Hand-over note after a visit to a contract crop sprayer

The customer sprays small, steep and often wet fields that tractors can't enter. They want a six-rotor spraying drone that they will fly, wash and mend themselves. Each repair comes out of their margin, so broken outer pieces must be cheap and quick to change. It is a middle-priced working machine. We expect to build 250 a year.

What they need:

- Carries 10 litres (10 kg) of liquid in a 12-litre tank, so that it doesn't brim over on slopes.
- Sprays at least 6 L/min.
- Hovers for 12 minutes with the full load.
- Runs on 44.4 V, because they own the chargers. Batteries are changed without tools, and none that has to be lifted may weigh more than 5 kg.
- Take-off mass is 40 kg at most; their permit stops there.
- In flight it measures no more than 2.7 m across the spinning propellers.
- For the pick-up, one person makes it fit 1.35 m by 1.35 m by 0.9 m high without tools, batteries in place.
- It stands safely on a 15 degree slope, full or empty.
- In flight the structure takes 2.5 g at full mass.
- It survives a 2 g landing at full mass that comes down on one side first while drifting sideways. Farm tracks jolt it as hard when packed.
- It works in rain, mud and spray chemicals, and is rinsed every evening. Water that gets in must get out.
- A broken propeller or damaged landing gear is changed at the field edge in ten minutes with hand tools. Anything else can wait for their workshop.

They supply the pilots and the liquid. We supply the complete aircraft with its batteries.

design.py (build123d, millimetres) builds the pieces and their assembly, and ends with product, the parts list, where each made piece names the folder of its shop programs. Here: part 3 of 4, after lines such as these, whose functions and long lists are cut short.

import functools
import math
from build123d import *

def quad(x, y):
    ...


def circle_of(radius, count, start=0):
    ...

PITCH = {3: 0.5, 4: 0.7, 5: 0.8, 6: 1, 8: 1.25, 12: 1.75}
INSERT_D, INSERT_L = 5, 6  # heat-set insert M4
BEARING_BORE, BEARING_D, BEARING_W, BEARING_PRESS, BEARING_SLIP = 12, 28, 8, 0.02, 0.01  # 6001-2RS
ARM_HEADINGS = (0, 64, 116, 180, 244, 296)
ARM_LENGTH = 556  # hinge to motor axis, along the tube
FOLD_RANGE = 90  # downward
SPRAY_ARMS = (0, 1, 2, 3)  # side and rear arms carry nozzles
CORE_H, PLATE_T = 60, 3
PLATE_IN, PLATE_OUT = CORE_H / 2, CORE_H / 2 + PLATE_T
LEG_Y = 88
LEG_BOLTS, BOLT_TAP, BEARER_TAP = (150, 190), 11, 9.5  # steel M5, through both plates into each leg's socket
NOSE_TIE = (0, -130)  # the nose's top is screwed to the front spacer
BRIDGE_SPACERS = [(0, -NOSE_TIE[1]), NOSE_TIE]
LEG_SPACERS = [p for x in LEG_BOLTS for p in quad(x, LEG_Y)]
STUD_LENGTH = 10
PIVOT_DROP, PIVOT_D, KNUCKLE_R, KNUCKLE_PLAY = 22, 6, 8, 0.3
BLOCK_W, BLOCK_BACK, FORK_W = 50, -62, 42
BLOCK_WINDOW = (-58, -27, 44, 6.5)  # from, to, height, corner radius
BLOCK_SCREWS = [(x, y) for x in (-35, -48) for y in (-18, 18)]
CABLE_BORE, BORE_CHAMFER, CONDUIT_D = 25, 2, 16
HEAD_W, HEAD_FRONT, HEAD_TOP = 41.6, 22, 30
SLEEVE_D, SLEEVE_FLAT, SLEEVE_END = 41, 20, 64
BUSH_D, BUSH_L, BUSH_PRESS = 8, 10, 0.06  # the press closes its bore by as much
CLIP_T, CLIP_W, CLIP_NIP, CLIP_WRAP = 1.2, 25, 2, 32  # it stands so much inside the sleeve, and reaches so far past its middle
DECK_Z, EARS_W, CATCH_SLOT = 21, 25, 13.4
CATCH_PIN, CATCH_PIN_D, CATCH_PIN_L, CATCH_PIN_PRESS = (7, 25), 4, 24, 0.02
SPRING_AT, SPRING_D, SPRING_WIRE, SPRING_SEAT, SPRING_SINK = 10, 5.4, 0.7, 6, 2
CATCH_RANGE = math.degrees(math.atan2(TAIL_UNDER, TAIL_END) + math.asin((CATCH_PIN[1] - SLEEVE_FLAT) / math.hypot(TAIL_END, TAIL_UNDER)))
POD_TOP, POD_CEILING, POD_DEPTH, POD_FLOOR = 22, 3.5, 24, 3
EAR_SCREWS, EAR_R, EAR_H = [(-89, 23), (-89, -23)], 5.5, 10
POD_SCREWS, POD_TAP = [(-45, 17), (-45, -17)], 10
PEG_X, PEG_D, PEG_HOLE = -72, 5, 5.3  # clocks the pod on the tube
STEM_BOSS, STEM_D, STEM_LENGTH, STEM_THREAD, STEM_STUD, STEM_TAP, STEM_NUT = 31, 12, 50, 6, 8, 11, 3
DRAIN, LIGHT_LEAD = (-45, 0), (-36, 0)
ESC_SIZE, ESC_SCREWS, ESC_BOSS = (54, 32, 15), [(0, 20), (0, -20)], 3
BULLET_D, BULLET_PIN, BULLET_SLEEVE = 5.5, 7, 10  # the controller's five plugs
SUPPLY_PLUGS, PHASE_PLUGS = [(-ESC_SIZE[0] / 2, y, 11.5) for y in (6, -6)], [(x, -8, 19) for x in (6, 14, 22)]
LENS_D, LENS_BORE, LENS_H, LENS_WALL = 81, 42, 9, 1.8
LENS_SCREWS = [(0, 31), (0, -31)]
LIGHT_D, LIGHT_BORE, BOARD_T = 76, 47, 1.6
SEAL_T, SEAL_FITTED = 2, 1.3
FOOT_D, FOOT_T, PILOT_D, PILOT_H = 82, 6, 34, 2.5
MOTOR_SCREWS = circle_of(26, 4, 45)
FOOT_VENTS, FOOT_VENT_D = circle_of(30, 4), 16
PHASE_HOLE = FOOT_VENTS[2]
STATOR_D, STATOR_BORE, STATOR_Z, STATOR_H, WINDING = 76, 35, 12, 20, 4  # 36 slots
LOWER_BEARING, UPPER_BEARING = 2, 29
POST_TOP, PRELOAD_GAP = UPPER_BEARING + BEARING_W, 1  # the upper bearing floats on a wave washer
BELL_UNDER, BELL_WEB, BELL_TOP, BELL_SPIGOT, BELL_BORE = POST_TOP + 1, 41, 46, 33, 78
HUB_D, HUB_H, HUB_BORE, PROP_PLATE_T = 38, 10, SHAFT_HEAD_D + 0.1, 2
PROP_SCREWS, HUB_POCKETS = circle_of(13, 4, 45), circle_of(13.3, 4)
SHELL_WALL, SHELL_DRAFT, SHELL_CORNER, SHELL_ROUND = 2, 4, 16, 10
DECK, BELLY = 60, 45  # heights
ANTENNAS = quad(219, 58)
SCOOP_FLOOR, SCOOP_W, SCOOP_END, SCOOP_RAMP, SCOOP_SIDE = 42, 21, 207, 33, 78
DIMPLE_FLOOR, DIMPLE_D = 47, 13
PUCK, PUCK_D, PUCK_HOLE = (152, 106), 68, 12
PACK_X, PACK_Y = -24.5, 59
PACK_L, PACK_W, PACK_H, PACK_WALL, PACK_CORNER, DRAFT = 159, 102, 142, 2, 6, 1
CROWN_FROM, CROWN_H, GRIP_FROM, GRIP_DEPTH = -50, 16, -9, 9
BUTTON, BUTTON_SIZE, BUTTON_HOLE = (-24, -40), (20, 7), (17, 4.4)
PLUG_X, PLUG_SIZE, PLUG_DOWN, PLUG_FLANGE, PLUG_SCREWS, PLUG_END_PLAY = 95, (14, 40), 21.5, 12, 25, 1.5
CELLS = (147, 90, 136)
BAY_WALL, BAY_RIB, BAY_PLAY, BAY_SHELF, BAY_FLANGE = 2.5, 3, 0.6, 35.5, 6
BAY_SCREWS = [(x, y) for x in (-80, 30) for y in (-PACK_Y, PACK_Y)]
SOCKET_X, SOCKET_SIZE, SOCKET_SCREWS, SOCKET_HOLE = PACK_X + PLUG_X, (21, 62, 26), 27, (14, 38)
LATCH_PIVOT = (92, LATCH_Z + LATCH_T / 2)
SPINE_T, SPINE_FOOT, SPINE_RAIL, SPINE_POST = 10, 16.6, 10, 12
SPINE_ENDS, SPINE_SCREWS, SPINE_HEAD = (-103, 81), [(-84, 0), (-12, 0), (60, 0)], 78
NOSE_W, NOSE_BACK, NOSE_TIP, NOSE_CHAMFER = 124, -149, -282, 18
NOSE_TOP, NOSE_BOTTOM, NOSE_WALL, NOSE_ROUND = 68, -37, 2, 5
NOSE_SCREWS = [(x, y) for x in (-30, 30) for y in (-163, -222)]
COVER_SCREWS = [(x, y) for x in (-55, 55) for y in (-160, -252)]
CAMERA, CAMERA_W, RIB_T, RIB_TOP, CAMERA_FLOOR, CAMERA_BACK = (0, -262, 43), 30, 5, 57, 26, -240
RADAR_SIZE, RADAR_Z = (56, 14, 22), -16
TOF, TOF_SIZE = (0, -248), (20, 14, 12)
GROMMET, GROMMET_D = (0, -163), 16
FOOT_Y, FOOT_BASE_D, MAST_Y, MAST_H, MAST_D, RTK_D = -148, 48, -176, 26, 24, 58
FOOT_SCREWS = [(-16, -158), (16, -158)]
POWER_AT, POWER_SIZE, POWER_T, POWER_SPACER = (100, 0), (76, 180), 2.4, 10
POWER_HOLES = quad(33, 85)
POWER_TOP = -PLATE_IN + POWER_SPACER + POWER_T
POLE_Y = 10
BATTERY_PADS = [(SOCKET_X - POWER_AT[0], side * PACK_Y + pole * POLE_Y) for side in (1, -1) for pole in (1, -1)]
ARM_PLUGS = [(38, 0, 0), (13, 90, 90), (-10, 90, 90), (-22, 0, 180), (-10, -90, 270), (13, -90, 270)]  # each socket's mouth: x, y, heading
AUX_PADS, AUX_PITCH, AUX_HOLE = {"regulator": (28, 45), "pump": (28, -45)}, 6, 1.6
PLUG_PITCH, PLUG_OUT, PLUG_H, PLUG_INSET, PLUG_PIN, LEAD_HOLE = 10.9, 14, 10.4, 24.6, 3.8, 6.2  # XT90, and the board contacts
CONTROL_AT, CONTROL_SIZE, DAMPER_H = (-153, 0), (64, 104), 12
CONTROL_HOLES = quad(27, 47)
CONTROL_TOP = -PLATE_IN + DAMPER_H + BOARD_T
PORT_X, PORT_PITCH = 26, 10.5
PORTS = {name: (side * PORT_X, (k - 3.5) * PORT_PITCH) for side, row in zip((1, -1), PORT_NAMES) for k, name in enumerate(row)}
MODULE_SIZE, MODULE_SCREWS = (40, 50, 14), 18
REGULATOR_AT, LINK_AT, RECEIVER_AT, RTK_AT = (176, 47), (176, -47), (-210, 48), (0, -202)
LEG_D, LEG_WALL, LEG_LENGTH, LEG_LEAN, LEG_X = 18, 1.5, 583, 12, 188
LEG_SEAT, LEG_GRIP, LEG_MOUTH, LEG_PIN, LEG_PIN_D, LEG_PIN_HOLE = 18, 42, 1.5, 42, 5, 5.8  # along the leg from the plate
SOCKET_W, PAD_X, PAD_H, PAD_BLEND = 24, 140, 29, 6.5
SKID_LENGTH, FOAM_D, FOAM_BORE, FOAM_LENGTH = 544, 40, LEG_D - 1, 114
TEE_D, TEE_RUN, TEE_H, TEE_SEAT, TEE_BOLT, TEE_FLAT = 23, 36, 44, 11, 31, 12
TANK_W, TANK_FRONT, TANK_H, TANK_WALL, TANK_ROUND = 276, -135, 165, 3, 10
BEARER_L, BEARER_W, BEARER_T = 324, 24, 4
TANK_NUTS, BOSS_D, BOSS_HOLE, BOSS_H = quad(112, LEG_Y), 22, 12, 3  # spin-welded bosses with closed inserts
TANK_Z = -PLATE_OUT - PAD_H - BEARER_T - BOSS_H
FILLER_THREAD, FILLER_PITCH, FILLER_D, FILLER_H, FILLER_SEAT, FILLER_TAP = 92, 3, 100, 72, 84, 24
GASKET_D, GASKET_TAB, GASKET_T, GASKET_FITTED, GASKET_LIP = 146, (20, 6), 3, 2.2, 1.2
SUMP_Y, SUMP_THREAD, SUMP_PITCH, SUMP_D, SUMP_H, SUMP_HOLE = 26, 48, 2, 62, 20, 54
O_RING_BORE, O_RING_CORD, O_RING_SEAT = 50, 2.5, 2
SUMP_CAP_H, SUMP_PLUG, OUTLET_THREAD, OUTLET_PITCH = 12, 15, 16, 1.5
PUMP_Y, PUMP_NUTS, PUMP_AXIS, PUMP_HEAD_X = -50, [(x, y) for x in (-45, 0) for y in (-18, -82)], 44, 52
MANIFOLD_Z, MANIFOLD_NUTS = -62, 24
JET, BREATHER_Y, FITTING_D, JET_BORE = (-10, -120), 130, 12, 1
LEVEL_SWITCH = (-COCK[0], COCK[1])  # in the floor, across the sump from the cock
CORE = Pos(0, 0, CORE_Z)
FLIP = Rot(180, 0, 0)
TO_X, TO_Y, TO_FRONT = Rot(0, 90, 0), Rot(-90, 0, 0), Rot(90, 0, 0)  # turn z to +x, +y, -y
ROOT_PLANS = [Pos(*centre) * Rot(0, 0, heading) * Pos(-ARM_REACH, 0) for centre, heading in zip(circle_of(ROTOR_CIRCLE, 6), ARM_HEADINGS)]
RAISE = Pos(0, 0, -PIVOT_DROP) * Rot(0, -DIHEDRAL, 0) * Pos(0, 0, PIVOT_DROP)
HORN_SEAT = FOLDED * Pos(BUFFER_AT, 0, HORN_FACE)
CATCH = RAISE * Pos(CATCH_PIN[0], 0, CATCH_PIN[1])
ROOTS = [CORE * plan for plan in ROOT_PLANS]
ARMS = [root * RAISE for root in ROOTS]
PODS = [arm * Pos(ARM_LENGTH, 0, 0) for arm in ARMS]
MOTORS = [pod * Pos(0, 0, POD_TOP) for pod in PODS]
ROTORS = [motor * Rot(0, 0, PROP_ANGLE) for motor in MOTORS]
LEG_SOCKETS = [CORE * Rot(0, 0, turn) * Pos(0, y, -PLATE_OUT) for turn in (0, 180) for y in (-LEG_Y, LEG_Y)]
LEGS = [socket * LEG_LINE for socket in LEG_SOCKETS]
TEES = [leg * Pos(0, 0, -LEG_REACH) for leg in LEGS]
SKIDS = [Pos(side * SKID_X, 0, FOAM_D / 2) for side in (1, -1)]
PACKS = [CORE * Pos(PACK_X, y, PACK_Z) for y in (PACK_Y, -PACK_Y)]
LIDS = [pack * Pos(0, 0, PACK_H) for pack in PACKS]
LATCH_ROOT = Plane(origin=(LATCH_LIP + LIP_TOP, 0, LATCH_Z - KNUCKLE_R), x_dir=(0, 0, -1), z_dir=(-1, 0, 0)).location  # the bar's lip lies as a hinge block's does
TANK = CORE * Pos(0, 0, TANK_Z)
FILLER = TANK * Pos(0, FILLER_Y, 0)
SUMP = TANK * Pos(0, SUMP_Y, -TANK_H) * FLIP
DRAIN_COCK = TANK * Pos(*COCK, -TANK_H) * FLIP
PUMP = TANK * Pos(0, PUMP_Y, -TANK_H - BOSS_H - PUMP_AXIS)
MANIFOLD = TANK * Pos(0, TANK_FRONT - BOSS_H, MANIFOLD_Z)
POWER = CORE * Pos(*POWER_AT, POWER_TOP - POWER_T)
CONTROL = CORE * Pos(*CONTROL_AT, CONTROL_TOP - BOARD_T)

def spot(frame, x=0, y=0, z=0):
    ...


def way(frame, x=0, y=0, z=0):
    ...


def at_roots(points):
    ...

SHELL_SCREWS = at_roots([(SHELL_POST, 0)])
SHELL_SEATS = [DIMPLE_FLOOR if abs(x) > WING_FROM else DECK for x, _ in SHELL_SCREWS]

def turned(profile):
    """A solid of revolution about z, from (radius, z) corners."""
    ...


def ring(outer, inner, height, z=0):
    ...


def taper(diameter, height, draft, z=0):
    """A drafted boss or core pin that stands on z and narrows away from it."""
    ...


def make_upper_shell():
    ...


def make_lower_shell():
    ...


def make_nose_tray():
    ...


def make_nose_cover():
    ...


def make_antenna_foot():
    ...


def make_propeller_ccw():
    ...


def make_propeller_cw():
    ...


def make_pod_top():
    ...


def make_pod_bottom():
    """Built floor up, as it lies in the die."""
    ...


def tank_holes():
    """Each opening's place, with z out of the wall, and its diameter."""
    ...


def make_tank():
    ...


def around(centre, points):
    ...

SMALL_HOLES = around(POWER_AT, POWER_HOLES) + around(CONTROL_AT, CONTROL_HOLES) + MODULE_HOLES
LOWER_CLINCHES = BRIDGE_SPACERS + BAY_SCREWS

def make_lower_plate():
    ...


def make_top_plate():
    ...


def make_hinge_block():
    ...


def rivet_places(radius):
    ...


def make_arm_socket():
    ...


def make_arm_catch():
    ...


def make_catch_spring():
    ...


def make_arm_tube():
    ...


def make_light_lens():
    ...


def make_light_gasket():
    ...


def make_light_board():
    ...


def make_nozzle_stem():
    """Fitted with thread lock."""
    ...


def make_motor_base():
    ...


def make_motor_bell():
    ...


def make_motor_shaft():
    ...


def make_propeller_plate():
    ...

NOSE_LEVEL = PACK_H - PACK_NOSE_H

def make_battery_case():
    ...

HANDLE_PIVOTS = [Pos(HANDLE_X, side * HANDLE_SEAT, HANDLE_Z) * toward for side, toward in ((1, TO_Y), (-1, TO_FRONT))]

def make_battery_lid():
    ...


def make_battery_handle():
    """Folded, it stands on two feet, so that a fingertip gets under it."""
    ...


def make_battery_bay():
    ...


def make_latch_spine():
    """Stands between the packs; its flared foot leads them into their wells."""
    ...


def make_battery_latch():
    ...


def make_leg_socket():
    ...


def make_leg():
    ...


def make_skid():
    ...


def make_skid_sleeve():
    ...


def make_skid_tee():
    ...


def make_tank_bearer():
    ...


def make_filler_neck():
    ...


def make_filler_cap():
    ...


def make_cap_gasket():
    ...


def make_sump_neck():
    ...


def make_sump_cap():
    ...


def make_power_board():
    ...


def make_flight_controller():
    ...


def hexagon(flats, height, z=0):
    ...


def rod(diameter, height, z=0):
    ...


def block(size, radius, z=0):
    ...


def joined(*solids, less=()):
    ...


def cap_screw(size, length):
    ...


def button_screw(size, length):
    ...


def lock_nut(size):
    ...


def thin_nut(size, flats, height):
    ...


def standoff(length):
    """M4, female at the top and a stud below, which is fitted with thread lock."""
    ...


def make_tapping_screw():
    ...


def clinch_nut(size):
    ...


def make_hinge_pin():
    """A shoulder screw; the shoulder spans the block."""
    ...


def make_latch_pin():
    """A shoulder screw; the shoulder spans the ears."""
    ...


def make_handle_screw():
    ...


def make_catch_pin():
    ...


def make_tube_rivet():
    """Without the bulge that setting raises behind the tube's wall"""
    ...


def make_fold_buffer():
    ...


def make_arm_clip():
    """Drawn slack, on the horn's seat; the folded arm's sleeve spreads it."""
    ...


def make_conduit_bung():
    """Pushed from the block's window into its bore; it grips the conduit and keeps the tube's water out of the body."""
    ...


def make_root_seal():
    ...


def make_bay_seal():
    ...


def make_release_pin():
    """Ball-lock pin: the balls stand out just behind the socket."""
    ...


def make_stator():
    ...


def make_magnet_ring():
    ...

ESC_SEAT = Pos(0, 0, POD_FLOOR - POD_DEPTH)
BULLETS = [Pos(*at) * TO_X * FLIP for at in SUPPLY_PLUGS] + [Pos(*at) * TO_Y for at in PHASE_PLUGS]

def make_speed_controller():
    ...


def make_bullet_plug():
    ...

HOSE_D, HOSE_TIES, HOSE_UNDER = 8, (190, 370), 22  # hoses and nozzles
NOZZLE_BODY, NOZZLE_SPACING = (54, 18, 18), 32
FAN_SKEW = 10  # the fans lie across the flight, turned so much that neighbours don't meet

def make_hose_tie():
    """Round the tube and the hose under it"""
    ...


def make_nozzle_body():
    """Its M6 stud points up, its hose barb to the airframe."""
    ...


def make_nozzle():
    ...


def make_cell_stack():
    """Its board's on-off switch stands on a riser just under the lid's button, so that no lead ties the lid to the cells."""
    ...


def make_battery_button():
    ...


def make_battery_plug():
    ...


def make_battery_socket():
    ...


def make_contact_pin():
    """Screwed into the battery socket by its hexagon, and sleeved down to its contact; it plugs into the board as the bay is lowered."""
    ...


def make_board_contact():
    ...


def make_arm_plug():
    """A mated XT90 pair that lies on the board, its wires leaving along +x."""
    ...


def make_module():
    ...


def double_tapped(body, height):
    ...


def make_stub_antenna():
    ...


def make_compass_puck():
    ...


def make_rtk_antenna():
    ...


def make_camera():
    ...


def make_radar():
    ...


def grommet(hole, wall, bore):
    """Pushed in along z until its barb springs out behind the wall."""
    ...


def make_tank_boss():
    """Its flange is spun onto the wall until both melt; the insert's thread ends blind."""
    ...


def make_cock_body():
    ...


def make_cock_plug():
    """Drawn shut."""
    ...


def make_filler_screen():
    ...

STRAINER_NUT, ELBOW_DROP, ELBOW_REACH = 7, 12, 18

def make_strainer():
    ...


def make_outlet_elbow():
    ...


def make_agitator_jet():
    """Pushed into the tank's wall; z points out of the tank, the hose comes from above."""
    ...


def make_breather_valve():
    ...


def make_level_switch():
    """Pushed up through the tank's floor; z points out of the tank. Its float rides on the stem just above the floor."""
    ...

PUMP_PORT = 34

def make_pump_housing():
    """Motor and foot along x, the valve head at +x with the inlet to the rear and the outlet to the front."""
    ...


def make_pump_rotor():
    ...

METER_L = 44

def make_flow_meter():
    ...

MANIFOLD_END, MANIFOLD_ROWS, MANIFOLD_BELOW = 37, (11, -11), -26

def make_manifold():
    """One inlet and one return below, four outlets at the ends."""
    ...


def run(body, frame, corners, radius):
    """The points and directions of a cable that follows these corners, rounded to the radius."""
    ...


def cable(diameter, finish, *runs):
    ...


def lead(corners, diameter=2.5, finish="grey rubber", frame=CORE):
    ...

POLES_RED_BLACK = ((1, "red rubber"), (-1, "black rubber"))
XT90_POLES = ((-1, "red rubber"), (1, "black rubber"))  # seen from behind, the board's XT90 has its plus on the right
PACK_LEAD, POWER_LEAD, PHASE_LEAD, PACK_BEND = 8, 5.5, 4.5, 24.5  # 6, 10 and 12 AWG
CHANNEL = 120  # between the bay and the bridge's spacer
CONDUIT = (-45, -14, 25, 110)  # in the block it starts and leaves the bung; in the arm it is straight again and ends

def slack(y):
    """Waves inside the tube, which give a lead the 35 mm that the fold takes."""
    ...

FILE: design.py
def arm_cables(k):
    """The three leads cross the fold in a corrugated conduit, which is fast in the block and slides in the tube, so that it pushes them back as the arm opens."""
    arm, root, side = f"arm {k + 1}", ROOT_PLANS[k], 1 if k < 4 else -1
    plug = Pos(*POWER_AT, POWER_TOP + PLUG_H / 2) * Pos(*ARM_PLUGS[k][:2]) * Rot(0, 0, ARM_PLUGS[k][2])
    level, end, (enters, leaves, straight, ends) = POWER_TOP + PLUG_H / 2, ARM_LENGTH - ESC_SIZE[0] / 2, CONDUIT
    cables = [cable(CONDUIT_D - 0.2, "black rubber", run("frame", ROOTS[k], [(enters, 0, 0), (leaves, 0, 0)], 0), run(arm, ARMS[k], [(straight, 0, 0), (ends, 0, 0)], 0))]
    for pole, finish in XT90_POLES:
        start, y, z = spot(plug, PLUG_OUT + 1, pole * PLUG_PITCH / 2), 2.8 * pole, -1.5
        lane, out = side * CHANNEL - 3 * pole, spot(plug, PLUG_OUT + 8, pole * PLUG_PITCH / 2)
        if k in (0, 1, 5):
            corners = [start, out, spot(root, -72, y, z)]
        elif k == 3:  # under the bay, between its two wells
            corners = [start, out, (42, -y, level), (-50, -y, level), (-90, -y, z)]
        else:
            corners = [start, (start[0], lane + 9 * side, level), (30, lane, level), (-60, lane, level), spot(root, -100 + 3 * pole * side, y, z)]
        _, seat_y, seat_z = spot(ESC_SEAT, *SUPPLY_PLUGS[pole < 0])
        inside = [(straight, y, z), (ends + 8, y, z), *slack(2 * y), (ARM_LENGTH - 60, 1.8 * y, -4), (ARM_LENGTH - 44, seat_y, seat_z), (end - BULLET_SLEEVE, seat_y, seat_z)]
        cables.append(cable(POWER_LEAD, finish, run("frame", CORE, corners + [spot(root, leaves, y, z)], 18), run(arm, ARMS[k], inside, 19)))
    x, y = around(CONTROL_AT, [PORTS[arm]])[0]
    high, z = (12, 8, 5, 5, 5, 8)[k], 3.7
    ways = {0: [(x, CHANNEL - 2, high), (134, CHANNEL - 2, high), (134, 5, high), (185, 5, 5)], 1: [(x, CHANNEL + 3, high), spot(root, -95, 5, 5)], 2: [(-168, 60, 5), (-168, 80, 5), (-128, 118, 5), spot(root, -80, 5, 5)],
            3: [], 4: [(-168, -60, 5), (-168, -80, 5), (-128, -118, 5), spot(root, -80, 5, 5)], 5: [(x, -CHANNEL - 3, high), spot(root, -98, 5, 5)]}
    inside = [(straight, 0, z), (ends + 8, 0, z), *slack(0), (ARM_LENGTH - 56, 3, 4), (ARM_LENGTH - 46, 6, 2), (ARM_LENGTH - 36, 12.5, -13), (end, 12.5, -13)]
    cables.append(cable(2.5, "white rubber", run("frame", CORE, [(x, y, CONTROL_TOP), (x, y, high), *ways[k], spot(root, enters - 10, 0, z), spot(root, leaves, 0, z)], 9), run(arm, ARMS[k], inside, 9)))
    # The phase leads loop round the pod, so that its halves part by 45 mm and they can be unplugged
    tails = zip(around(PHASE_HOLE, circle_of(2.7, 3, -30)), PHASE_PLUGS, ((-16, 23), (-18, 28), (-21, 33)), ("blue rubber", "yellow rubber", "orange rubber"))
    for (x, y), seat, (turn, lane), finish in tails:
        seat_x, seat_y, z = spot(ESC_SEAT, *seat)
        corners = [(x, y, POD_TOP + STATOR_Z - WINDING), (x, y, z), (turn, lane, z), (seat_x, lane, z), (seat_x, seat_y + BULLET_SLEEVE, z)]
        cables.append(cable(PHASE_LEAD, finish, run(arm, PODS[k], corners, 14)))
    cables.append(cable(3, "grey rubber", run(arm, PODS[k], [(-ESC_SIZE[0] / 2, 0, -10), (*LIGHT_LEAD, -10), (*LIGHT_LEAD, -POD_DEPTH - SEAL_FITTED)], 9)))
    return cables


def nozzle_hose(k):
    """It passes under the horn and its clip."""
    side, row = (1 if k < 2 else -1), MANIFOLD_ROWS[k in (1, 2)]
    x, y, z = side * (TANK_W / 2 + 12), TANK_FRONT - BOSS_H - 13, TANK_Z + MANIFOLD_Z + row
    root = ROOT_PLANS[k]
    turn = [(x, 0, z)] if k in (0, 3) else [(x, 95, z), spot(root, -75, 0, z)]
    barb = (ARM_LENGTH + PEG_X - NOZZLE_BODY[0] / 2 - 12, 0, -STEM_BOSS - STEM_LENGTH - STEM_NUT - NOZZLE_BODY[2] / 2)
    along = [(125, 0, -48), (160, 0, -HOSE_UNDER), (barb[0] - 60, 0, -HOSE_UNDER), (barb[0] - 25, 0, barb[2]), barb]
    return cable(HOSE_D, "black rubber", run("frame", CORE, [(side * MANIFOLD_END, y, z), (x, y, z), *turn, spot(root, -20, 0, z)], 28), run(f"arm {k + 1}", ARMS[k], along, 40))


def body_cables():
    def port(name, high):
        x, y = around(CONTROL_AT, [PORTS[name]])[0]
        return [(x, y, CONTROL_TOP), (x, y, high)]

    def to_front(name, high, lane, x):
        """From its port, past the bay's front and out over the tongue."""
        start = port(name, high)
        past = [(-168, -68, high), (-168, -lane, high)] if start[0][0] < CONTROL_AT[0] else [(start[0][0], -lane, high)]
        return start + past + [(-80, -lane, high), (-55, -lane, -8), (x, -lane, -8)]

    module_top, pump_z, floor, keel = MODULE_SIZE[2] - PLATE_IN, TANK_Z - TANK_H - BOSS_H - PUMP_AXIS, -PLATE_IN, TANK_Z - TANK_H
    cables = []
    for k, side in enumerate((1, -1)):
        x, y = around(POWER_AT, BATTERY_PADS)[2 * k]
        sensor, data, loop = BAY_SHELF - 12, side * PACK_Y - 2, side * 32 - 46  # the loop lets the bay be lifted and unplugged
        cables.append(lead([(x + 12, y, sensor), (x + 25, y, sensor), (120, loop, 12), (142, loop, 12), (165 + 6 * k, 30 + 6 * k, 12), (165 + 6 * k, 30 + 6 * k, module_top)], 2))
        cables.append(lead([(SOCKET_X + 4, data, BAY_SHELF - 8), (SOCKET_X + 4, data, 17), (100, data, 17), (120, loop - 4, 17), (142, loop - 4, 17), (178, 42 + 6 * k, 17), (178, 42 + 6 * k, module_top)], 2))
        for pole, finish in POLES_RED_BLACK:
            corners = [(CELLS[0] / 2 + out, POLE_Y * pole, NOSE_LEVEL + PACK_WALL + PLUG_FLANGE + up) for out, up in ((0, PACK_BEND), (PACK_BEND, PACK_BEND), (PACK_BEND, 0))]
            cables.append(cable(PACK_LEAD, finish, run(f"battery {k + 1}", PACKS[k], corners, PACK_BEND)))
    for pole, finish in POLES_RED_BLACK:
        x, y = around(POWER_AT, [AUX_PADS["regulator"]])[0]
        y += pole * AUX_PITCH / 2
        cables.append(lead([(x, y, POWER_TOP), (x, y, -2), (161, y, -2), (161, y, module_top)], 2.5, finish))
        x, y = around(POWER_AT, [AUX_PADS["pump"]])[0]
        y += pole * AUX_PITCH / 2
        lane, out = -CHANNEL + 1.5 * pole, 1.4 * pole
        cables.append(lead([(x, y, POWER_TOP), (x, y, 0), (x, lane, 0), (45, lane, -6), (14, lane, -6), (14, -140, -6), (out + 1.5, GROMMET[1] + 1.4 * pole, -6), (out + 1.5, GROMMET[1] + 1.4 * pole, -90),
                            (-62 + out, -168, -190), (-62 + out, -160, pump_z), (-62 + out, PUMP_Y - 26, pump_z)], 2.5, finish))
    cables += [
        lead(port("supply", 16) + [(CONTROL_AT[0] + PORT_X, CHANNEL, 16), (170, CHANNEL, 16), (170, 62, 16), (170, 62, module_top)], 3),
        lead([(186, side * (REGULATOR_AT[1] - 15), z) for side, z in ((1, module_top), (1, 14), (-1, 14), (-1, module_top))], 3.5),
        lead(port("link", 13) + [(CONTROL_AT[0] + PORT_X, -CHANNEL, 13), (170, -CHANNEL, 13), (170, -62, 13), (170, -62, module_top)], 3),
        lead(port("remote", -2) + [(RECEIVER_AT[0], RECEIVER_AT[1] - 10, -2), (RECEIVER_AT[0], RECEIVER_AT[1] - 10, floor + 9)], 3.2),
        lead(port("compass", 21) + [(-168, 68, 21), (-168, CHANNEL, 21), (120, CHANNEL, 21), (*PUCK, 21), (*PUCK, DECK - 11)]),
        lead(to_front("radar", 4, 117, -20) + [(-20, -245, -8), (-20, -256, RADAR_Z), (-20, NOSE_TIP + RADAR_SIZE[1], RADAR_Z)]),
        lead(to_front("range", 1, 120, -16) + [(-16, -225, -8), (*TOF, -8), (*TOF, NOSE_BOTTOM + NOSE_WALL + TOF_SIZE[2])]),
        lead(to_front("rtk", -2, 123, -12) + [(-12, RTK_AT[1] + 10, -8), (-12, RTK_AT[1] + 10, floor + 11)], 3.2),
        lead(to_front("pump", 17, 117, -14) + [(-14, -142, -8), (-1.5, GROMMET[1] + 2.5, -8), (-1.5, GROMMET[1] + 2.5, -90), (-55, -168, -190), (-55, -160, pump_z), (-55, PUMP_Y - 26, pump_z)], 2),
        lead(to_front("flow", 20, 120, -11) + [(-11, -142, -8), (-2.8, GROMMET[1], -8), (-2.8, GROMMET[1], -90), (30, -172, -190), (30, PUMP_Y - PUMP_PORT - METER_L / 2 - 40, pump_z), (30, PUMP_Y - PUMP_PORT - METER_L / 2, pump_z),
                                               (PUMP_HEAD_X, PUMP_Y - PUMP_PORT - METER_L / 2, pump_z)], 2),
        lead(to_front("level", 23, 123, -8) + [(-8, -142, -8), (-1, GROMMET[1] - 3, -8), (-1, GROMMET[1] - 3, -90), (18, -176, -190), (18, -150, keel - 10), (18, -25, keel - 10),
                                               (LEVEL_SWITCH[0], 10, keel - 22), (*LEVEL_SWITCH, keel - 22), (*LEVEL_SWITCH, keel - 11.5)], 2),
        lead([(0, CAMERA[1] + 11, CAMERA[2] - 8), (0, -222, CAMERA[2] - 8), (20, -200, -6), (20, -CHANNEL - 4, -6), (60, -CHANNEL - 4, 18), (173, -CHANNEL - 4, 18), (173, -50, 18), (173, -50, module_top)], 3),
        lead([(0, MAST_Y, NOSE_TOP + MAST_H - 8), (0, MAST_Y + 1, NOSE_TOP + MAST_H - 12), (0, MAST_Y + 10, NOSE_TOP + 2), (0, MAST_Y + 10, 40), (8, RTK_AT[1], 10), (8, RTK_AT[1], floor + 11)], 2, "black rubber"),
    ]
    for x, y in ANTENNAS:
        to = (LINK_AT[0] + 12, LINK_AT[1] + y / 4, module_top) if x > 0 else (RECEIVER_AT[0], RECEIVER_AT[1] + 6 + y / 14, floor + 9)
        over = [(x, y, 22), (195 * x / abs(x), y * 0.6, 22), (to[0] - 8 * x / abs(x), to[1], 20), (*to[:2], 6)] if y * to[1] < 0 else [(x, y, 18), (*to[:2], 2)]
        cables.append(lead([(x, y, SCOOP_FLOOR - 10), *over, to], 2, "black rubber"))
    inlet, elbow_z = (PUMP_HEAD_X + 12, PUMP_Y + PUMP_PORT, pump_z), TANK_Z - TANK_H - SUMP_H - SUMP_CAP_H - ELBOW_DROP
    ports_y, ports_z = TANK_FRONT - BOSS_H - 11, TANK_Z + MANIFOLD_Z + MANIFOLD_BELOW
    cables += [
        cable(12, "black rubber", run("frame", CORE, [(ELBOW_REACH, SUMP_Y, elbow_z), (inlet[0], SUMP_Y, elbow_z), inlet], 41.5)),
        lead([(inlet[0], PUMP_Y - PUMP_PORT - METER_L, pump_z), (inlet[0], -160, pump_z), (inlet[0] - 8, -160, pump_z + 48), (-JET[0], ports_y, ports_z - 36), (-JET[0], ports_y, ports_z)], HOSE_D, "black rubber"),
        lead([(JET[0], ports_y, ports_z), (JET[0], ports_y, TANK_Z + JET[1] + 13)], HOSE_D, "black rubber"),
    ]
    return cables


# ================================================================ Joints and order of assembly
def one(name, k=0):
    return f"{name}-{k + 1}"


def some(name, count, k=0):
    """The k-th set of so many copies."""
    return [one(name, k * count + i) for i in range(count)]


def put(copies, frame=CORE, x=0, y=0, z=0, travel=40):
    step = {"put": [copies] if isinstance(copies, str) else copies}
    return {**step, "from": way(frame, x, y, z), "travel": travel} if x or y or z else step


def bearing(k, level):
    return [one("Bearing outer ring", 2 * k + level), one("Bearing inner ring", 2 * k + level)]


def propeller_of(k):
    return one("Propeller CW" if k % 2 else "Propeller CCW", k // 2)


def nozzle_set(k):
    return [one("Nozzle stem", k), one("Nozzle body", k), one("Nozzle nut", k), *some("Hose tie", 2, k), *some("Nozzle", 2, k)] if k in SPRAY_ARMS else []


def arm_bodies(k):
    single = ("Arm socket", "Catch pin", "Catch spring", "Arm tube", "Pod top", "Pod bottom", "Speed controller", "Light gasket", "Light board", "Light lens", "Motor base", "Preload washer", "Lead bush", "Motor stator")
    several = (("Hinge bush", 2), ("Tube rivet", 2), ("Bullet plug", 5), ("Ear screw, thread lock", 2), ("Pod screw, thread lock", 2), ("Controller screw, thread lock", 2), ("Lens screw, nylon patch", 2), ("Motor screw, thread lock", 4), ("Bearing outer ring", 2))
    turning = ("Motor bell", "Magnet ring", "Motor shaft", "Shaft shim", "Bearing spacer", "Shaft washer", "Shaft screw, thread lock", "Propeller plate")
    return {f"arm {k + 1}": [one(name, k) for name in single] + [c for name, count in several for c in some(name, count, k)] + nozzle_set(k),
            f"catch {k + 1}": [one("Arm catch", k)],
            f"rotor {k + 1}": [one(name, k) for name in turning] + [propeller_of(k)] + some("Bearing inner ring", 2, k) + some("Propeller screw, thread lock", 4, k)}


def arm_joints(k):
    n = k + 1
    return [{"name": f"fold {n}", "type": "hinge", "on": "frame", "moves": f"arm {n}", "at": spot(ROOTS[k], z=-PIVOT_DROP), "axis": way(ROOTS[k], y=1), "range": [0, FOLD_RANGE],
             "after": {f"catch {n}": CATCH_RANGE}, "holds_by": [one("Arm catch", k), one("Hinge block", k)]},
            {"name": f"catch {n}", "type": "hinge", "on": f"arm {n}", "moves": f"catch {n}", "at": spot(ARMS[k], CATCH_PIN[0], 0, CATCH_PIN[1]), "axis": way(ARMS[k], y=1), "range": [0, CATCH_RANGE]},
            {"name": f"rotor {n}", "type": "hinge", "on": f"arm {n}", "moves": f"rotor {n}", "at": spot(MOTORS[k], z=STATOR_Z + STATOR_H / 2), "axis": way(MOTORS[k], z=1)}]


def arm_stops(k):
    fold, catch = [one("Arm socket", k), one("Hinge block", k)], one("Arm catch", k)
    return [{"joint": f"fold {k + 1}", "at": 0, "between": fold}, {"joint": f"fold {k + 1}", "at": FOLD_RANGE, "between": [fold[0], one("Fold buffer", k)]},
            {"joint": f"catch {k + 1}", "at": 0, "between": [catch, fold[1]]}, {"joint": f"catch {k + 1}", "at": CATCH_RANGE, "between": [catch, fold[0]]}]


def arm_joins(k):
    pairs = [("Catch pin", "Arm socket", "press"), ("Arm tube", "Arm socket", "glue"), ("Pod top", "Arm tube", "clamp"), ("Pod bottom", "Arm tube", "clamp"),
             ("Lead bush", "Motor base", "press"), ("Motor stator", "Motor base", "glue"), ("Magnet ring", "Motor bell", "glue"), ("Motor shaft", "Motor bell", "press"),
             ("Conduit bung", "Hinge block", "press"), ("Root seal", "Hinge block", "glue")]
    ties = [[tie, one("Arm tube", k), "tie"] for tie in some("Hose tie", 2, k) if k in SPRAY_ARMS]
    seats = (("Hinge bush", 2, "Arm socket", "press"), ("Tube rivet", 2, "Arm socket", "crimp"), ("Tube rivet", 2, "Arm tube", "crimp"), ("Bullet plug", 5, "Speed controller", "press"))
    singles = [[one("Arm plug", k), "Power board-1", "solder"], [bearing(k, 0)[0], one("Motor base", k), "press"]]
    return [[one(a, k), one(b, k), how] for a, b, how in pairs] + [[c, one(b, k), how] for a, count, b, how in seats for c in some(a, count, k)] + ties + singles

def arm_steps(k):
    arm, root, n = ARMS[k], ROOTS[k], k + 1
    above = lambda copies, travel=40: put(copies, arm, z=1, travel=travel)
    below = lambda copies, travel=40: put(copies, arm, z=-1, travel=travel)
    spray, bullets = k in SPRAY_ARMS, some("Bullet plug", 5, k)
    nozzles = [below(one("Nozzle stem", k)), {"group": f"nozzles {n}", "steps": [put(one("Nozzle body", k)), above(one("Nozzle nut", k)), below(some("Nozzle", 2, k))]}, below(f"@nozzles {n}")]
    return [
        {"group": f"bell {n}", "steps": [put(one("Motor bell", k)), above(one("Motor shaft", k), 50), below(one("Magnet ring", k)), below(one("Shaft shim", k)), below(bearing(k, 1)), below(one("Bearing spacer", k))]},
        {"group": f"motor {n}", "steps": [put(one("Motor base", k)), below(one("Lead bush", k), 15), below(bearing(k, 0), 20), above(one("Preload washer", k), 20), above(one("Motor stator", k)), above(f"@bell {n}", 45),
                                          below(one("Shaft washer", k), 10), below(one("Shaft screw, thread lock", k), 20), below(one("Pod top", k), 20), below(some("Motor screw, thread lock", 4, k))]},
        {"group": f"pod {n}", "steps": [put(one("Pod bottom", k)), above(one("Speed controller", k)), above(some("Controller screw, thread lock", 2, k)), put(bullets[:2], arm, x=-1, travel=8), put(bullets[2:], arm, y=1, travel=8),
                                        below(one("Light gasket", k)), below(one("Light board", k)), below(one("Light lens", k)), below(some("Lens screw, nylon patch", 2, k))] + nozzles * spray},
        {"group": f"arm {n}", "steps": [put(one("Arm socket", k)), put(one("Hinge bush", 2 * k), arm, y=1, travel=15), put(one("Hinge bush", 2 * k + 1), arm, y=-1, travel=15), put(one("Arm tube", k), arm, x=1, travel=50),
                                        above(one("Tube rivet", 2 * k), 15), below(one("Tube rivet", 2 * k + 1), 15), above(f"@motor {n}"), below(f"@pod {n}"),
                                        above(some("Ear screw, thread lock", 2, k) + some("Pod screw, thread lock", 2, k), 80), *[{"put": some("Hose tie", 2, k), "in_place": "tied"}] * spray]},
        put(f"@arm {n}", root, x=1, travel=30), put(one("Hinge pin", k), root, y=1, travel=65), put(one("Hinge washer", k), root, y=-1, travel=15), put(one("Hinge nut", k), root, y=-1, travel=15),
        above(one("Catch spring", k), 20), put(one("Arm catch", k), root, z=1, travel=25), put(one("Catch pin", k), arm, y=1, travel=45)]


def block_steps(k):
    root, seat = ROOTS[k], ROOTS[k] * HORN_SEAT
    steps = [put(one("Hinge block", k)), {"put": [one("Conduit bung", k)], "path": [way(root, x=-20), way(root, y=45)]}, put(one("Root seal", k), z=1, travel=65),
             put(one("Arm clip", k), seat, z=1), put(one("Fold buffer", k), seat, z=1, travel=70)]
    return [{"group": f"block {k + 1}", "steps": steps}, put(f"@block {k + 1}", z=1, travel=120)]


def battery_steps(k):
    above = lambda copies, travel=40: put(copies, z=1, travel=travel)
    sides = lambda name: [put(copy, y=side, travel=20) for copy, side in zip(some(name, 2, k), (1, -1))]
    lid = [put(one("Battery lid", k)), above(one("Battery button", k), 10), *sides("Handle insert")]
    steps = [put(one("Battery case", k)), above([one("Cell stack", k), one("Battery plug", k)], 120), put(some("Plug screw, nylon patch", 2, k), z=-1, travel=30),
             {"group": f"lid {k + 1}", "steps": lid}, above(f"@lid {k + 1}"), above(one("Battery handle", k)), *sides("Handle screw, nylon patch")]
    return [{"group": f"battery {k + 1}", "steps": steps}, above(f"@battery {k + 1}", 170)]


def gear_steps(side):
    legs, frame = (2 * side, 2 * side + 1), LEGS[2 * side]
    steps = [put(one("Skid", side))]
    for k, y in zip(legs, (-1, 1)):
        steps += [put(one("Skid tee", k), frame, y=y, travel=210), put(one("Leg", k), frame, z=1), put(one("Tee bolt", k), frame, x=-1), put(one("Tee nut", k), frame, x=1),
                  put(one("Skid sleeve", k), frame, y=y, travel=120), put(one("Skid plug", k), frame, y=y)]
    return [{"group": f"gear {side + 1}", "steps": steps}, put(f"@gear {side + 1}", frame, z=-1, travel=60)] + [put(one("Release pin", k), frame, y=y, travel=35) for k, y in zip(legs, (1, -1))]


def assembly_order():
    above = lambda copies, travel=40: put(copies, z=1, travel=travel)
    below = lambda copies, travel=40: put(copies, z=-1, travel=travel)
    front = lambda copies, travel=40: put(copies, y=-1, travel=travel)
    clinches, small = some("Clinch nut", 10), some("Board screw, thread lock", 20)
    steps = [put("Lower plate-1"), below(clinches[:6]), above(clinches[6:]),
             above(some("Board spacer", 4) + some("Controller damper", 4) + ["Power module-1", "Link module-1", "Remote receiver-1", "RTK receiver-1"]), below(small[:12]),
             {"group": "power board", "steps": [put("Power board-1"), above(some("Arm plug", 6) + some("Board contact", 4))]}, above(["@power board"]), above("Flight controller-1"), above(small[12:]),
             *[step for k in range(6) for step in block_steps(k)], below(some("Frame screw, thread lock", 24) + some("Belly standoff", 6)), above(some("Frame spacer", 2) + some("Leg spacer", 8), 80)]
    for k in range(6):
        steps += arm_steps(k)
    steps += [{"group": "top plate", "steps": [put("Top plate-1"), above("Compass grommet-1", 10)]}, above("@top plate"),
              above(some("Frame screw, thread lock", 49)[24:] + some("Deck standoff", 5) + some("Wing standoff", 2)),
              below("Lower shell-1", 110), below(some("Shell screw, nylon patch", 6, 1)), below(some("Leg socket", 4)), above(some("Leg bolt, thread lock", 8), 90),
              {"group": "upper shell", "steps": [put("Upper shell-1"), above("Bay seal-1", 10), above(some("Stub antenna", 4) + ["Compass antenna-1"]), below(some("Antenna nut", 4) + ["Compass nut-1"], 60)]},
              above("@upper shell", 80), above(some("Shell screw, nylon patch", 6)),
              {"group": "bay", "steps": [put("Battery bay-1"), above(some("Battery socket", 2)), below(some("Socket screw, thread lock", 4) + some("Contact pin", 4), 75), below(some("Current sensor", 2), 75),
                                         above("Latch spine-1"), below(some("Spine screw", 3), 100), {"put": some("Spine nut", 3), "path": [[0, 0, 12], [0, 13, 0], [0, 0, 100]]}]},
              above("@bay", 130), above(some("Bay screw, thread lock", 4), 110),
              {"group": "nose tray", "steps": [put("Nose tray-1"), put("Radar-1", y=1, travel=15), above("Range sensor-1"), below("Cable grommet-1", 10)]},
              {"put": ["@nose tray"], "path": [[0, 0, -30], [0, -100, 0]]}, below(some("Nose screw, thread lock", 4)),
              {"group": "nose cover", "steps": [put("Nose cover-1"), above("Antenna foot-1"), below(some("Tapping screw", 2), 80), above("RTK antenna-1"), front("Camera-1"),
                                                put("Camera screw, nylon patch-1", x=1, travel=15), put("Camera screw, nylon patch-2", x=-1, travel=15)]},
              above("@nose cover", 75), below(some("Tapping screw", 6)[2:], 55), above("Nose tie screw, nylon patch-1"),
              {"group": "sump cap", "steps": [put("Sump cap-1"), below("Outlet elbow-1"), above("Strainer-1")]},
              {"group": "pump", "steps": [put(["Pump housing-1", "Pump rotor-1"]), front("Flow meter-1")]},
              {"group": "tank", "steps": [put("Tank-1"), above(some("Tank boss", 4) + ["Filler neck-1", "Tank grommet-3"]), above("Breather valve-1"), below(some("Tank boss", 4, 1) + ["Sump neck-1"]), below(["Drain cock-1", "Drain lever-1"]),
                                          front(some("Tank boss", 2, 4) + ["Tank grommet-1"]), front("Agitator jet-1", 60), below("Tank grommet-2"), below("Level switch-1", 60),
                                          below("Sump O-ring-1"), below("@sump cap", 70), below("@pump"), below(some("Tank screw, thread lock", 4, 1), 80), front("Manifold-1"), front(some("Tank screw, thread lock", 2, 4)),
                                          above(some("Tank bearer", 2)), above(some("Tank screw, thread lock", 4)), above("Filler screen-1", 120), above("Cap gasket-1"), above("Filler cap-1")]},
              below("@tank", 150), below(some("Tank screw, thread lock", 14)[10:], 180), *gear_steps(0), *gear_steps(1)]
    for k in range(6):
        steps += [put(copies, ARMS[k], z=1) for copies in (propeller_of(k), one("Propeller plate", k), some("Propeller screw, thread lock", 4, k))]
    pinned = lambda k: [put(one("Latch pin", k), y=1, travel=35), front(one("Latch nut", k), 10)]
    return steps + battery_steps(0) + battery_steps(1) + [above("Battery latch-1"), *pinned(0), put("Catch spring-7", CORE * LATCH_ROOT * RAISE, z=1, travel=20), put("Battery catch-1", x=-1, travel=25), *pinned(1)]


def made(name, material, finish, **more):
    return {name: {"folder": name.lower().replace(" ", "_"), "material": material, "finish": finish, **more}}


def standard(name, size):
    return {name: {"bought": size, "material": "stainless steel 304", "finish": "stainless steel"}}


def bought(name, what, material, finish, grams, *threads):
    return {name: {"bought": what, "material": material, "finish": finish, "grams": grams, **({"threads": list(threads)} if threads else {})}}


def thread(male, size, start, end, pitch=None):
    along = lambda at: [0, 0, at] if isinstance(at, (int, float)) else list(at)
    return {"male": male, "d": size, "pitch": pitch or PITCH[size], "from": along(start), "to": along(end)}


def spacer(name, length):
    return bought(name, f"hexagon standoff M4 x {length}, male-female", "aluminium 6061-T6", "#b02020 paint", 1 + length // 10, thread(True, 4, 0, -STUD_LENGTH), thread(False, 4, length, length - min(10, length - 2)))


if __name__ == "__main__":
    on = lambda frame, points, z, turn=Rot(): [frame * Pos(x, y, z) * turn for x, y in points]
    each = lambda frames, *places: [frame * place for frame in frames for place in places]
    copies = lambda places, piece: [place * piece for place in places]
    BELLIES = each(PODS, FLIP)
    LENSES = each(BELLIES, Pos(0, 0, POD_DEPTH + SEAL_FITTED))
    STEMS = [PODS[k] * Pos(PEG_X, 0, -STEM_BOSS) * FLIP for k in SPRAY_ARMS]
    NOZZLE_BODIES = [PODS[k] * Pos(PEG_X, 0, -STEM_BOSS - STEM_LENGTH - STEM_NUT) for k in SPRAY_ARMS]
    BEARINGS = each(MOTORS, Pos(0, 0, LOWER_BEARING), Pos(0, 0, UPPER_BEARING))
    PIVOTS = each(ROOTS, Pos(0, 0, -PIVOT_DROP))
    CATCH_DECKS = ARMS + [CORE * LATCH_ROOT * RAISE]
    LATCH_PINS = [CORE * Pos(LATCH_PIVOT[0], 0, LATCH_PIVOT[1]), CORE * Pos(spot(LATCH_ROOT * CATCH))]
    FANS = [body * Pos(side * NOZZLE_SPACING / 2, 0, -NOZZLE_BODY[2]) * Rot(0, 0, 90 + FAN_SKEW - ARM_HEADINGS[k]) for k, body in zip(SPRAY_ARMS, NOZZLE_BODIES) for side in (1, -1)]
    SUMP_CAP = SUMP * Pos(0, 0, SUMP_H)
    ENDS = [skid * Rot(0, 0, turn) * toward for skid, turn in zip(SKIDS, (0, 180)) for toward in (TO_FRONT, TO_Y)]
    NUT_HOLES = [TANK * place for place, diameter in tank_holes() if diameter == BOSS_HOLE]
    NUT_GRIPS = [BEARER_T] * 4 + [4] * 6
    HUB_TOP = BELL_TOP + HUB_H
    assembly = Compound(children=[
        CORE * Pos(0, 0, -PLATE_OUT) * make_lower_plate(),  # Lower plate-1
        CORE * Pos(0, 0, PLATE_IN) * make_top_plate(),  # Top plate-1
        *copies(on(CORE, LOWER_CLINCHES, -PLATE_OUT, FLIP) + on(CORE, NOSE_SCREWS, -PLATE_IN), clinch_nut(4)),  # Clinch nut
        *copies(ROOTS, make_hinge_block()),  # Hinge block
        *copies(each(ROOTS, Pos(BLOCK_WINDOW[1], 0, 0) * TO_X), make_conduit_bung()),  # Conduit bung
        *copies(ROOTS, make_root_seal()),  # Root seal
        *copies(each(ROOTS, HORN_SEAT), make_arm_clip()),  # Arm clip
        *copies(each(ROOTS, HORN_SEAT * Pos(0, 0, CLIP_T)), make_fold_buffer()),  # Fold buffer
        *copies(on(CORE, BRIDGE_SPACERS, -PLATE_IN), standoff(CORE_H)),  # Frame spacer
        *copies(on(CORE, LEG_SPACERS, -PLATE_IN), ring(10, 5.3, CORE_H)),  # Leg spacer
        *copies(on(CORE, LEG_SPACERS, PLATE_OUT), cap_screw(5, 75)),  # Leg bolt, thread lock
        *copies(on(CORE, at_roots(BLOCK_SCREWS), -PLATE_OUT, FLIP) + on(CORE, at_roots(BLOCK_SCREWS) + BRIDGE_SPACERS[:1], PLATE_OUT), button_screw(4, 10)),  # Frame screw, thread lock
        *copies(on(CORE, SHELL_SCREWS, -PLATE_OUT, FLIP), standoff(BELLY - SHELL_WALL - PLATE_OUT)),  # Belly standoff
        *copies(on(CORE, [at for at, seat in zip(SHELL_SCREWS, SHELL_SEATS) if seat == DECK] + [NOSE_TIE], PLATE_OUT), standoff(DECK - SHELL_WALL - PLATE_OUT)),  # Deck standoff
        *copies(on(CORE, [at for at, seat in zip(SHELL_SCREWS, SHELL_SEATS) if seat != DECK], PLATE_OUT), standoff(DIMPLE_FLOOR - SHELL_WALL - PLATE_OUT)),  # Wing standoff
        CORE * make_upper_shell(),  # Upper shell-1
        CORE * FLIP * make_lower_shell(),  # Lower shell-1
        *copies([CORE * Pos(*at, seat) for at, seat in zip(SHELL_SCREWS, SHELL_SEATS)] + on(CORE, SHELL_SCREWS, -BELLY, FLIP), button_screw(4, 8)),  # Shell screw, nylon patch
        *copies(on(CORE, ANTENNAS, SCOOP_FLOOR), make_stub_antenna()),  # Stub antenna
        # Each aerial's own seal and toothed washer are left out
        *copies(on(CORE, ANTENNAS, SCOOP_FLOOR - SHELL_WALL, FLIP), thin_nut(8, 13, 4)),  # Antenna nut
        CORE * Pos(*PUCK, DECK) * make_compass_puck(),  # Compass antenna-1
        CORE * Pos(*PUCK, DECK - SHELL_WALL) * FLIP * thin_nut(12, 18, 6),  # Compass nut-1
        # Boards and modules
        *copies(on(CORE, around(POWER_AT, POWER_HOLES), -PLATE_IN), double_tapped(hexagon(5.5, POWER_SPACER), POWER_SPACER)),  # Board spacer
        *copies(on(CORE, around(CONTROL_AT, CONTROL_HOLES), -PLATE_IN), double_tapped(rod(7, DAMPER_H), DAMPER_H)),  # Controller damper
        POWER * make_power_board(),  # Power board-1
        *copies([POWER * Pos(x, y, POWER_T) * Rot(0, 0, heading) for x, y, heading in ARM_PLUGS], make_arm_plug()),  # Arm plug
        *copies(on(POWER, BATTERY_PADS, POWER_T), make_board_contact()),  # Board contact
        *copies(on(CORE, around(POWER_AT, BATTERY_PADS), BAY_SHELF - 8), make_contact_pin()),  # Contact pin
        *copies(on(CORE, around(POWER_AT, BATTERY_PADS[::2]), BAY_SHELF - 16), joined(Pos(2, 0, 0) * block((20, 18, 8), 3), less=[rod(12.4, 8)])),  # Current sensor
        CONTROL * make_flight_controller(),  # Flight controller-1
        *copies(on(CORE, SMALL_HOLES, -PLATE_OUT, FLIP) + on(POWER, POWER_HOLES, POWER_T) + on(CONTROL, CONTROL_HOLES, BOARD_T), cap_screw(3, 6)),  # Board screw, thread lock
        CORE * Pos(*REGULATOR_AT, -PLATE_IN) * make_module(),  # Power module-1
        CORE * Pos(*LINK_AT, -PLATE_IN) * make_module(),  # Link module-1
        CORE * Pos(*RECEIVER_AT, -PLATE_IN) * block((22, 34, 9), 2),  # Remote receiver-1
        CORE * Pos(*RTK_AT, -PLATE_IN) * block((44, 46, 11), 3),  # RTK receiver-1
        # Nose
        CORE * make_nose_tray(),  # Nose tray-1
        CORE * make_nose_cover(),  # Nose cover-1
        *copies(on(CORE, NOSE_SCREWS, NOSE_BOTTOM, FLIP), button_screw(4, 10)),  # Nose screw, thread lock
        CORE * Pos(*NOSE_TIE, NOSE_TOP) * button_screw(4, 16),  # Nose tie screw, nylon patch-1
        *copies(on(CORE, FOOT_SCREWS, NOSE_TOP - NOSE_WALL, FLIP) + on(CORE, COVER_SCREWS, -4, FLIP), make_tapping_screw()),  # Tapping screw
        CORE * Pos(0, 0, NOSE_TOP) * make_antenna_foot(),  # Antenna foot-1
        CORE * Pos(0, MAST_Y, NOSE_TOP + MAST_H) * make_rtk_antenna(),  # RTK antenna-1
        CORE * Pos(*CAMERA) * make_camera(),  # Camera-1
        *copies(each([CORE * Pos(*CAMERA) * Rot(0, 0, turn) for turn in (0, 180)], Pos(CAMERA_W / 2 + RIB_T, 0, 0) * TO_X), button_screw(3, 10)),  # Camera screw, nylon patch
        CORE * Pos(0, NOSE_TIP, RADAR_Z) * make_radar(),  # Radar-1
        CORE * Pos(*TOF, NOSE_BOTTOM + NOSE_WALL) * block(TOF_SIZE, 2),  # Range sensor-1
        CORE * Pos(*GROMMET, NOSE_BOTTOM) * grommet(GROMMET_D, NOSE_WALL, GROMMET_D - 4),  # Cable grommet-1
        CORE * Pos(*PUCK, PLATE_OUT) * FLIP * grommet(PUCK_HOLE, PLATE_T, PUCK_HOLE - 5),  # Compass grommet-1
        # Batteries
        CORE * make_battery_bay(),  # Battery bay-1
        CORE * make_bay_seal(),  # Bay seal-1
        *copies(on(CORE, BAY_SCREWS, BAY_WALL - PLATE_IN), button_screw(4, 10)),  # Bay screw, thread lock
        *copies(on(CORE, [(SOCKET_X, PACK_Y), (SOCKET_X, -PACK_Y)], BAY_SHELF), make_battery_socket()),  # Battery socket
        *copies(on(CORE, [(SOCKET_X, y + side * SOCKET_SCREWS) for y in (PACK_Y, -PACK_Y) for side in (1, -1)], BAY_SHELF - BAY_WALL, FLIP), cap_screw(3, 8)),  # Socket screw, thread lock
        *copies(PACKS, make_battery_case()),  # Battery case
        *copies(LIDS, make_battery_lid()),  # Battery lid
        *copies(each(LIDS, Pos(*BUTTON, PACK_WALL + CROWN_H)), make_battery_button()),  # Battery button
        *copies(LIDS, make_battery_handle()),  # Battery handle
        *copies(each(LIDS, *HANDLE_PIVOTS), ring(INSERT_D, 4, -INSERT_L)),  # Handle insert
        *copies(each(LIDS, *HANDLE_PIVOTS), make_handle_screw()),  # Handle screw, nylon patch
        *copies(each(PACKS, Pos(0, 0, PACK_WALL)), make_cell_stack()),  # Cell stack
        *copies(each(PACKS, Pos(PLUG_X, 0, NOSE_LEVEL)), make_battery_plug()),  # Battery plug
        *copies(each(PACKS, *on(Pos(), [(PLUG_X, PLUG_SCREWS), (PLUG_X, -PLUG_SCREWS)], NOSE_LEVEL, FLIP)), button_screw(3, 8)),  # Plug screw, nylon patch
        CORE * make_latch_spine(),  # Latch spine-1
        *copies(on(CORE, SPINE_SCREWS, BAY_SHELF - BAY_WALL, FLIP), button_screw(4, 20)),  # Spine screw
        *copies(on(CORE, SPINE_SCREWS, BAY_SHELF + SPINE_RAIL), lock_nut(4)),  # Spine nut
        CORE * make_battery_latch(),  # Battery latch-1
        CORE * LATCH_ROOT * CATCH * make_arm_catch(),  # Battery catch-1
        *copies(each(LATCH_PINS, Pos(0, EARS_W / 2, 0) * TO_Y), make_latch_pin()),  # Latch pin
        *copies(each(LATCH_PINS, Pos(0, -EARS_W / 2 - 0.2, 0) * TO_FRONT), lock_nut(3)),  # Latch nut
        # Folds
        *copies(ARMS, make_arm_socket()),  # Arm socket
        *copies(each(PIVOTS, Pos(0, HEAD_W / 2, 0) * TO_FRONT, Pos(0, -HEAD_W / 2, 0) * TO_Y), ring(BUSH_D + BUSH_PRESS, PIVOT_D + 0.02 + BUSH_PRESS, BUSH_L)),  # Hinge bush
        *copies(each(PIVOTS, Pos(0, BLOCK_W / 2, 0) * TO_Y), make_hinge_pin()),  # Hinge pin
        *copies(each(PIVOTS, Pos(0, -BLOCK_W / 2, 0) * TO_FRONT), ring(10, 5.3, 1)),  # Hinge washer
        *copies(each(PIVOTS, Pos(0, -BLOCK_W / 2 - 1, 0) * TO_FRONT), lock_nut(5)),  # Hinge nut
        *copies(each(ARMS, Pos(CATCH_PIN[0], 0, CATCH_PIN[1])), make_arm_catch()),  # Arm catch
        *copies(each(ARMS, Pos(CATCH_PIN[0], -CATCH_PIN_L / 2, CATCH_PIN[1]) * TO_Y), make_catch_pin()),  # Catch pin
        *copies(each(CATCH_DECKS, Pos(CATCH_PIN[0] + SPRING_AT, 0, DECK_Z - SPRING_SINK)), make_catch_spring()),  # Catch spring
        *copies(each(ARMS, Pos(HEAD_FRONT, 0, 0)), make_arm_tube()),  # Arm tube
        *copies(each(ARMS, *rivet_places(SLEEVE_FLAT)), make_tube_rivet()),  # Tube rivet
        *copies([ARMS[k] * Pos(x, 0, 0) for k in SPRAY_ARMS for x in HOSE_TIES], make_hose_tie()),  # Hose tie
        # Pods
        *copies(PODS, make_pod_top()),  # Pod top
        *copies(BELLIES, make_pod_bottom()),  # Pod bottom
        *copies(each(PODS, *on(Pos(), EAR_SCREWS, EAR_H)), cap_screw(4, 20)),  # Ear screw, thread lock
        *copies(each(PODS, *on(Pos(), POD_SCREWS, POD_TOP)), cap_screw(4, 30)),  # Pod screw, thread lock
        *copies(each(PODS, ESC_SEAT), make_speed_controller()),  # Speed controller
        *copies(each(each(PODS, ESC_SEAT), *BULLETS), make_bullet_plug()),  # Bullet plug
        *copies(each(PODS, *on(Pos(), ESC_SCREWS, POD_FLOOR - POD_DEPTH + ESC_BOSS + 3)), cap_screw(3, 8)),  # Controller screw, thread lock
        *copies(each(BELLIES, Pos(0, 0, POD_DEPTH)), make_light_gasket()),  # Light gasket
        *copies(LENSES, make_light_board()),  # Light board
        *copies(LENSES, make_light_lens()),  # Light lens
        *copies(each(LENSES, *on(Pos(), LENS_SCREWS, LENS_H)), cap_screw(3, 16)),  # Lens screw, nylon patch
        *copies(STEMS, make_nozzle_stem()),  # Nozzle stem
        *copies(NOZZLE_BODIES, make_nozzle_body()),  # Nozzle body
        *copies(NOZZLE_BODIES, thin_nut(STEM_THREAD, 10, STEM_NUT)),  # Nozzle nut
        *copies(FANS, make_nozzle()),  # Nozzle
        # Motors and propellers
        *copies(MOTORS, make_motor_base()),  # Motor base
        *copies(each(MOTORS, *on(Pos(), MOTOR_SCREWS, -POD_CEILING, FLIP)), cap_screw(4, 10)),  # Motor screw, thread lock
        *copies(each(MOTORS, Pos(*PHASE_HOLE, FOOT_T)), ring(FOOT_VENT_D + 0.3, FOOT_VENT_D - 3, -12)),  # Lead bush
        *copies(MOTORS, make_stator()),  # Motor stator
        *copies(BEARINGS, turned([(8.6, 0.3), (11.6, 0.3), (11.6, 0), (BEARING_D / 2, 0), (BEARING_D / 2, BEARING_W), (11.6, BEARING_W), (11.6, BEARING_W - 0.3), (8.6, BEARING_W - 0.3)])),  # Bearing outer ring
        *copies(BEARINGS, ring(17.1, BEARING_BORE, BEARING_W)),  # Bearing inner ring
        *copies(MOTORS, ring(27.4, 23.4, -PRELOAD_GAP, UPPER_BEARING)),  # Preload washer
        *copies(ROTORS, ring(16, 12.1, UPPER_BEARING - LOWER_BEARING - BEARING_W, LOWER_BEARING + BEARING_W)),  # Bearing spacer
        *copies(ROTORS, make_motor_bell()),  # Motor bell
        *copies(ROTORS, make_magnet_ring()),  # Magnet ring
        *copies(ROTORS, make_motor_shaft()),  # Motor shaft
        *copies(ROTORS, ring(17, 12.1, BELL_UNDER - POST_TOP, POST_TOP)),  # Shaft shim
        *copies(ROTORS, ring(15, 5.3, -1.2, LOWER_BEARING)),  # Shaft washer
        *copies(each(ROTORS, Pos(0, 0, LOWER_BEARING - 1.2) * FLIP), cap_screw(5, 10)),  # Shaft screw, thread lock
        *copies(each(ROTORS[0::2], Pos(0, 0, BELL_TOP)), make_propeller_ccw()),  # Propeller CCW
        *copies(each(ROTORS[1::2], Pos(0, 0, BELL_TOP)), make_propeller_cw()),  # Propeller CW
        *copies(each(ROTORS, Pos(0, 0, HUB_TOP)), make_propeller_plate()),  # Propeller plate
        *copies(each(ROTORS, *on(Pos(), PROP_SCREWS, HUB_TOP + PROP_PLATE_T)), cap_screw(4, 20)),  # Propeller screw, thread lock
        # Landing gear
        *copies(LEG_SOCKETS, make_leg_socket()),  # Leg socket
        *copies(each(TEES, Pos(0, 0, TEE_SEAT)), make_leg()),  # Leg
        *copies([leg * Pos(0, 0, -LEG_PIN) * toward * Pos(0, 0, SOCKET_W / 2) for leg, toward in zip(LEGS, (TO_Y, TO_FRONT) * 2)], make_release_pin()),  # Release pin
        *copies(TEES, make_skid_tee()),  # Skid tee
        *copies(each(TEES, Pos(-TEE_FLAT, 0, TEE_BOLT) * TO_X * FLIP), button_screw(3, 30)),  # Tee bolt
        *copies(each(TEES, Pos(TEE_FLAT, 0, TEE_BOLT) * TO_X), lock_nut(3)),  # Tee nut
        *copies(each(SKIDS, TO_Y), make_skid()),  # Skid
        *copies(each(ENDS, Pos(0, 0, SKID_LENGTH / 2 - FOAM_LENGTH)), make_skid_sleeve()),  # Skid sleeve
        *copies(each(ENDS, Pos(0, 0, SKID_LENGTH / 2)), joined(rod(LEG_D - 2 * LEG_WALL + 0.5, -12), taper(LEG_D - 1, 2, 30))),  # Skid plug
        # Spray system
        TANK * make_tank(),  # Tank-1
        *copies(NUT_HOLES, make_tank_boss()),  # Tank boss
        *copies(on(TANK, [(0, LEG_Y), (0, -LEG_Y)], BOSS_H), make_tank_bearer()),  # Tank bearer
        *copies([hole * Pos(0, 0, BOSS_H + grip) for hole, grip in zip(NUT_HOLES, NUT_GRIPS)] + on(TANK, quad(LEG_BOLTS[0], LEG_Y), BOSS_H, FLIP), cap_screw(5, 12)),  # Tank screw, thread lock
        FILLER * make_filler_neck(),  # Filler neck-1
        FILLER * make_filler_screen(),  # Filler screen-1
        FILLER * Pos(0, 0, FILLER_H) * make_cap_gasket(),  # Cap gasket-1
        FILLER * Pos(0, 0, FILLER_H + GASKET_FITTED) * make_filler_cap(),  # Filler cap-1
        SUMP * make_sump_neck(),  # Sump neck-1
        SUMP * Pos(0, 0, SUMP_H - O_RING_SEAT / 2) * Torus((O_RING_BORE + O_RING_CORD) / 2, O_RING_CORD / 2),  # Sump O-ring-1
        SUMP_CAP * make_sump_cap(),  # Sump cap-1
        SUMP_CAP * make_strainer(),  # Strainer-1
        SUMP_CAP * Pos(0, 0, SUMP_CAP_H) * make_outlet_elbow(),  # Outlet elbow-1
        DRAIN_COCK * make_cock_body(),  # Drain cock-1
        DRAIN_COCK * make_cock_plug(),  # Drain lever-1
        PUMP * make_pump_housing(),  # Pump housing-1
        PUMP * make_pump_rotor(),  # Pump rotor-1
        PUMP * Pos(PUMP_HEAD_X + 12, -PUMP_PORT, 0) * TO_FRONT * make_flow_meter(),  # Flow meter-1
        MANIFOLD * make_manifold(),  # Manifold-1
        *copies([TANK * place * FLIP for place, diameter in tank_holes() if diameter == GROMMET_D], grommet(GROMMET_D, TANK_WALL, FITTING_D - 0.6)),  # Tank grommet
        TANK * Pos(JET[0], TANK_FRONT - 1.5, JET[1]) * TO_FRONT * make_agitator_jet(),  # Agitator jet-1
        TANK * Pos(*LEVEL_SWITCH, -TANK_H - 1.5) * FLIP * make_level_switch(),  # Level switch-1
        TANK * Pos(0, BREATHER_Y, 1.5) * make_breather_valve(),  # Breather valve-1
    ])
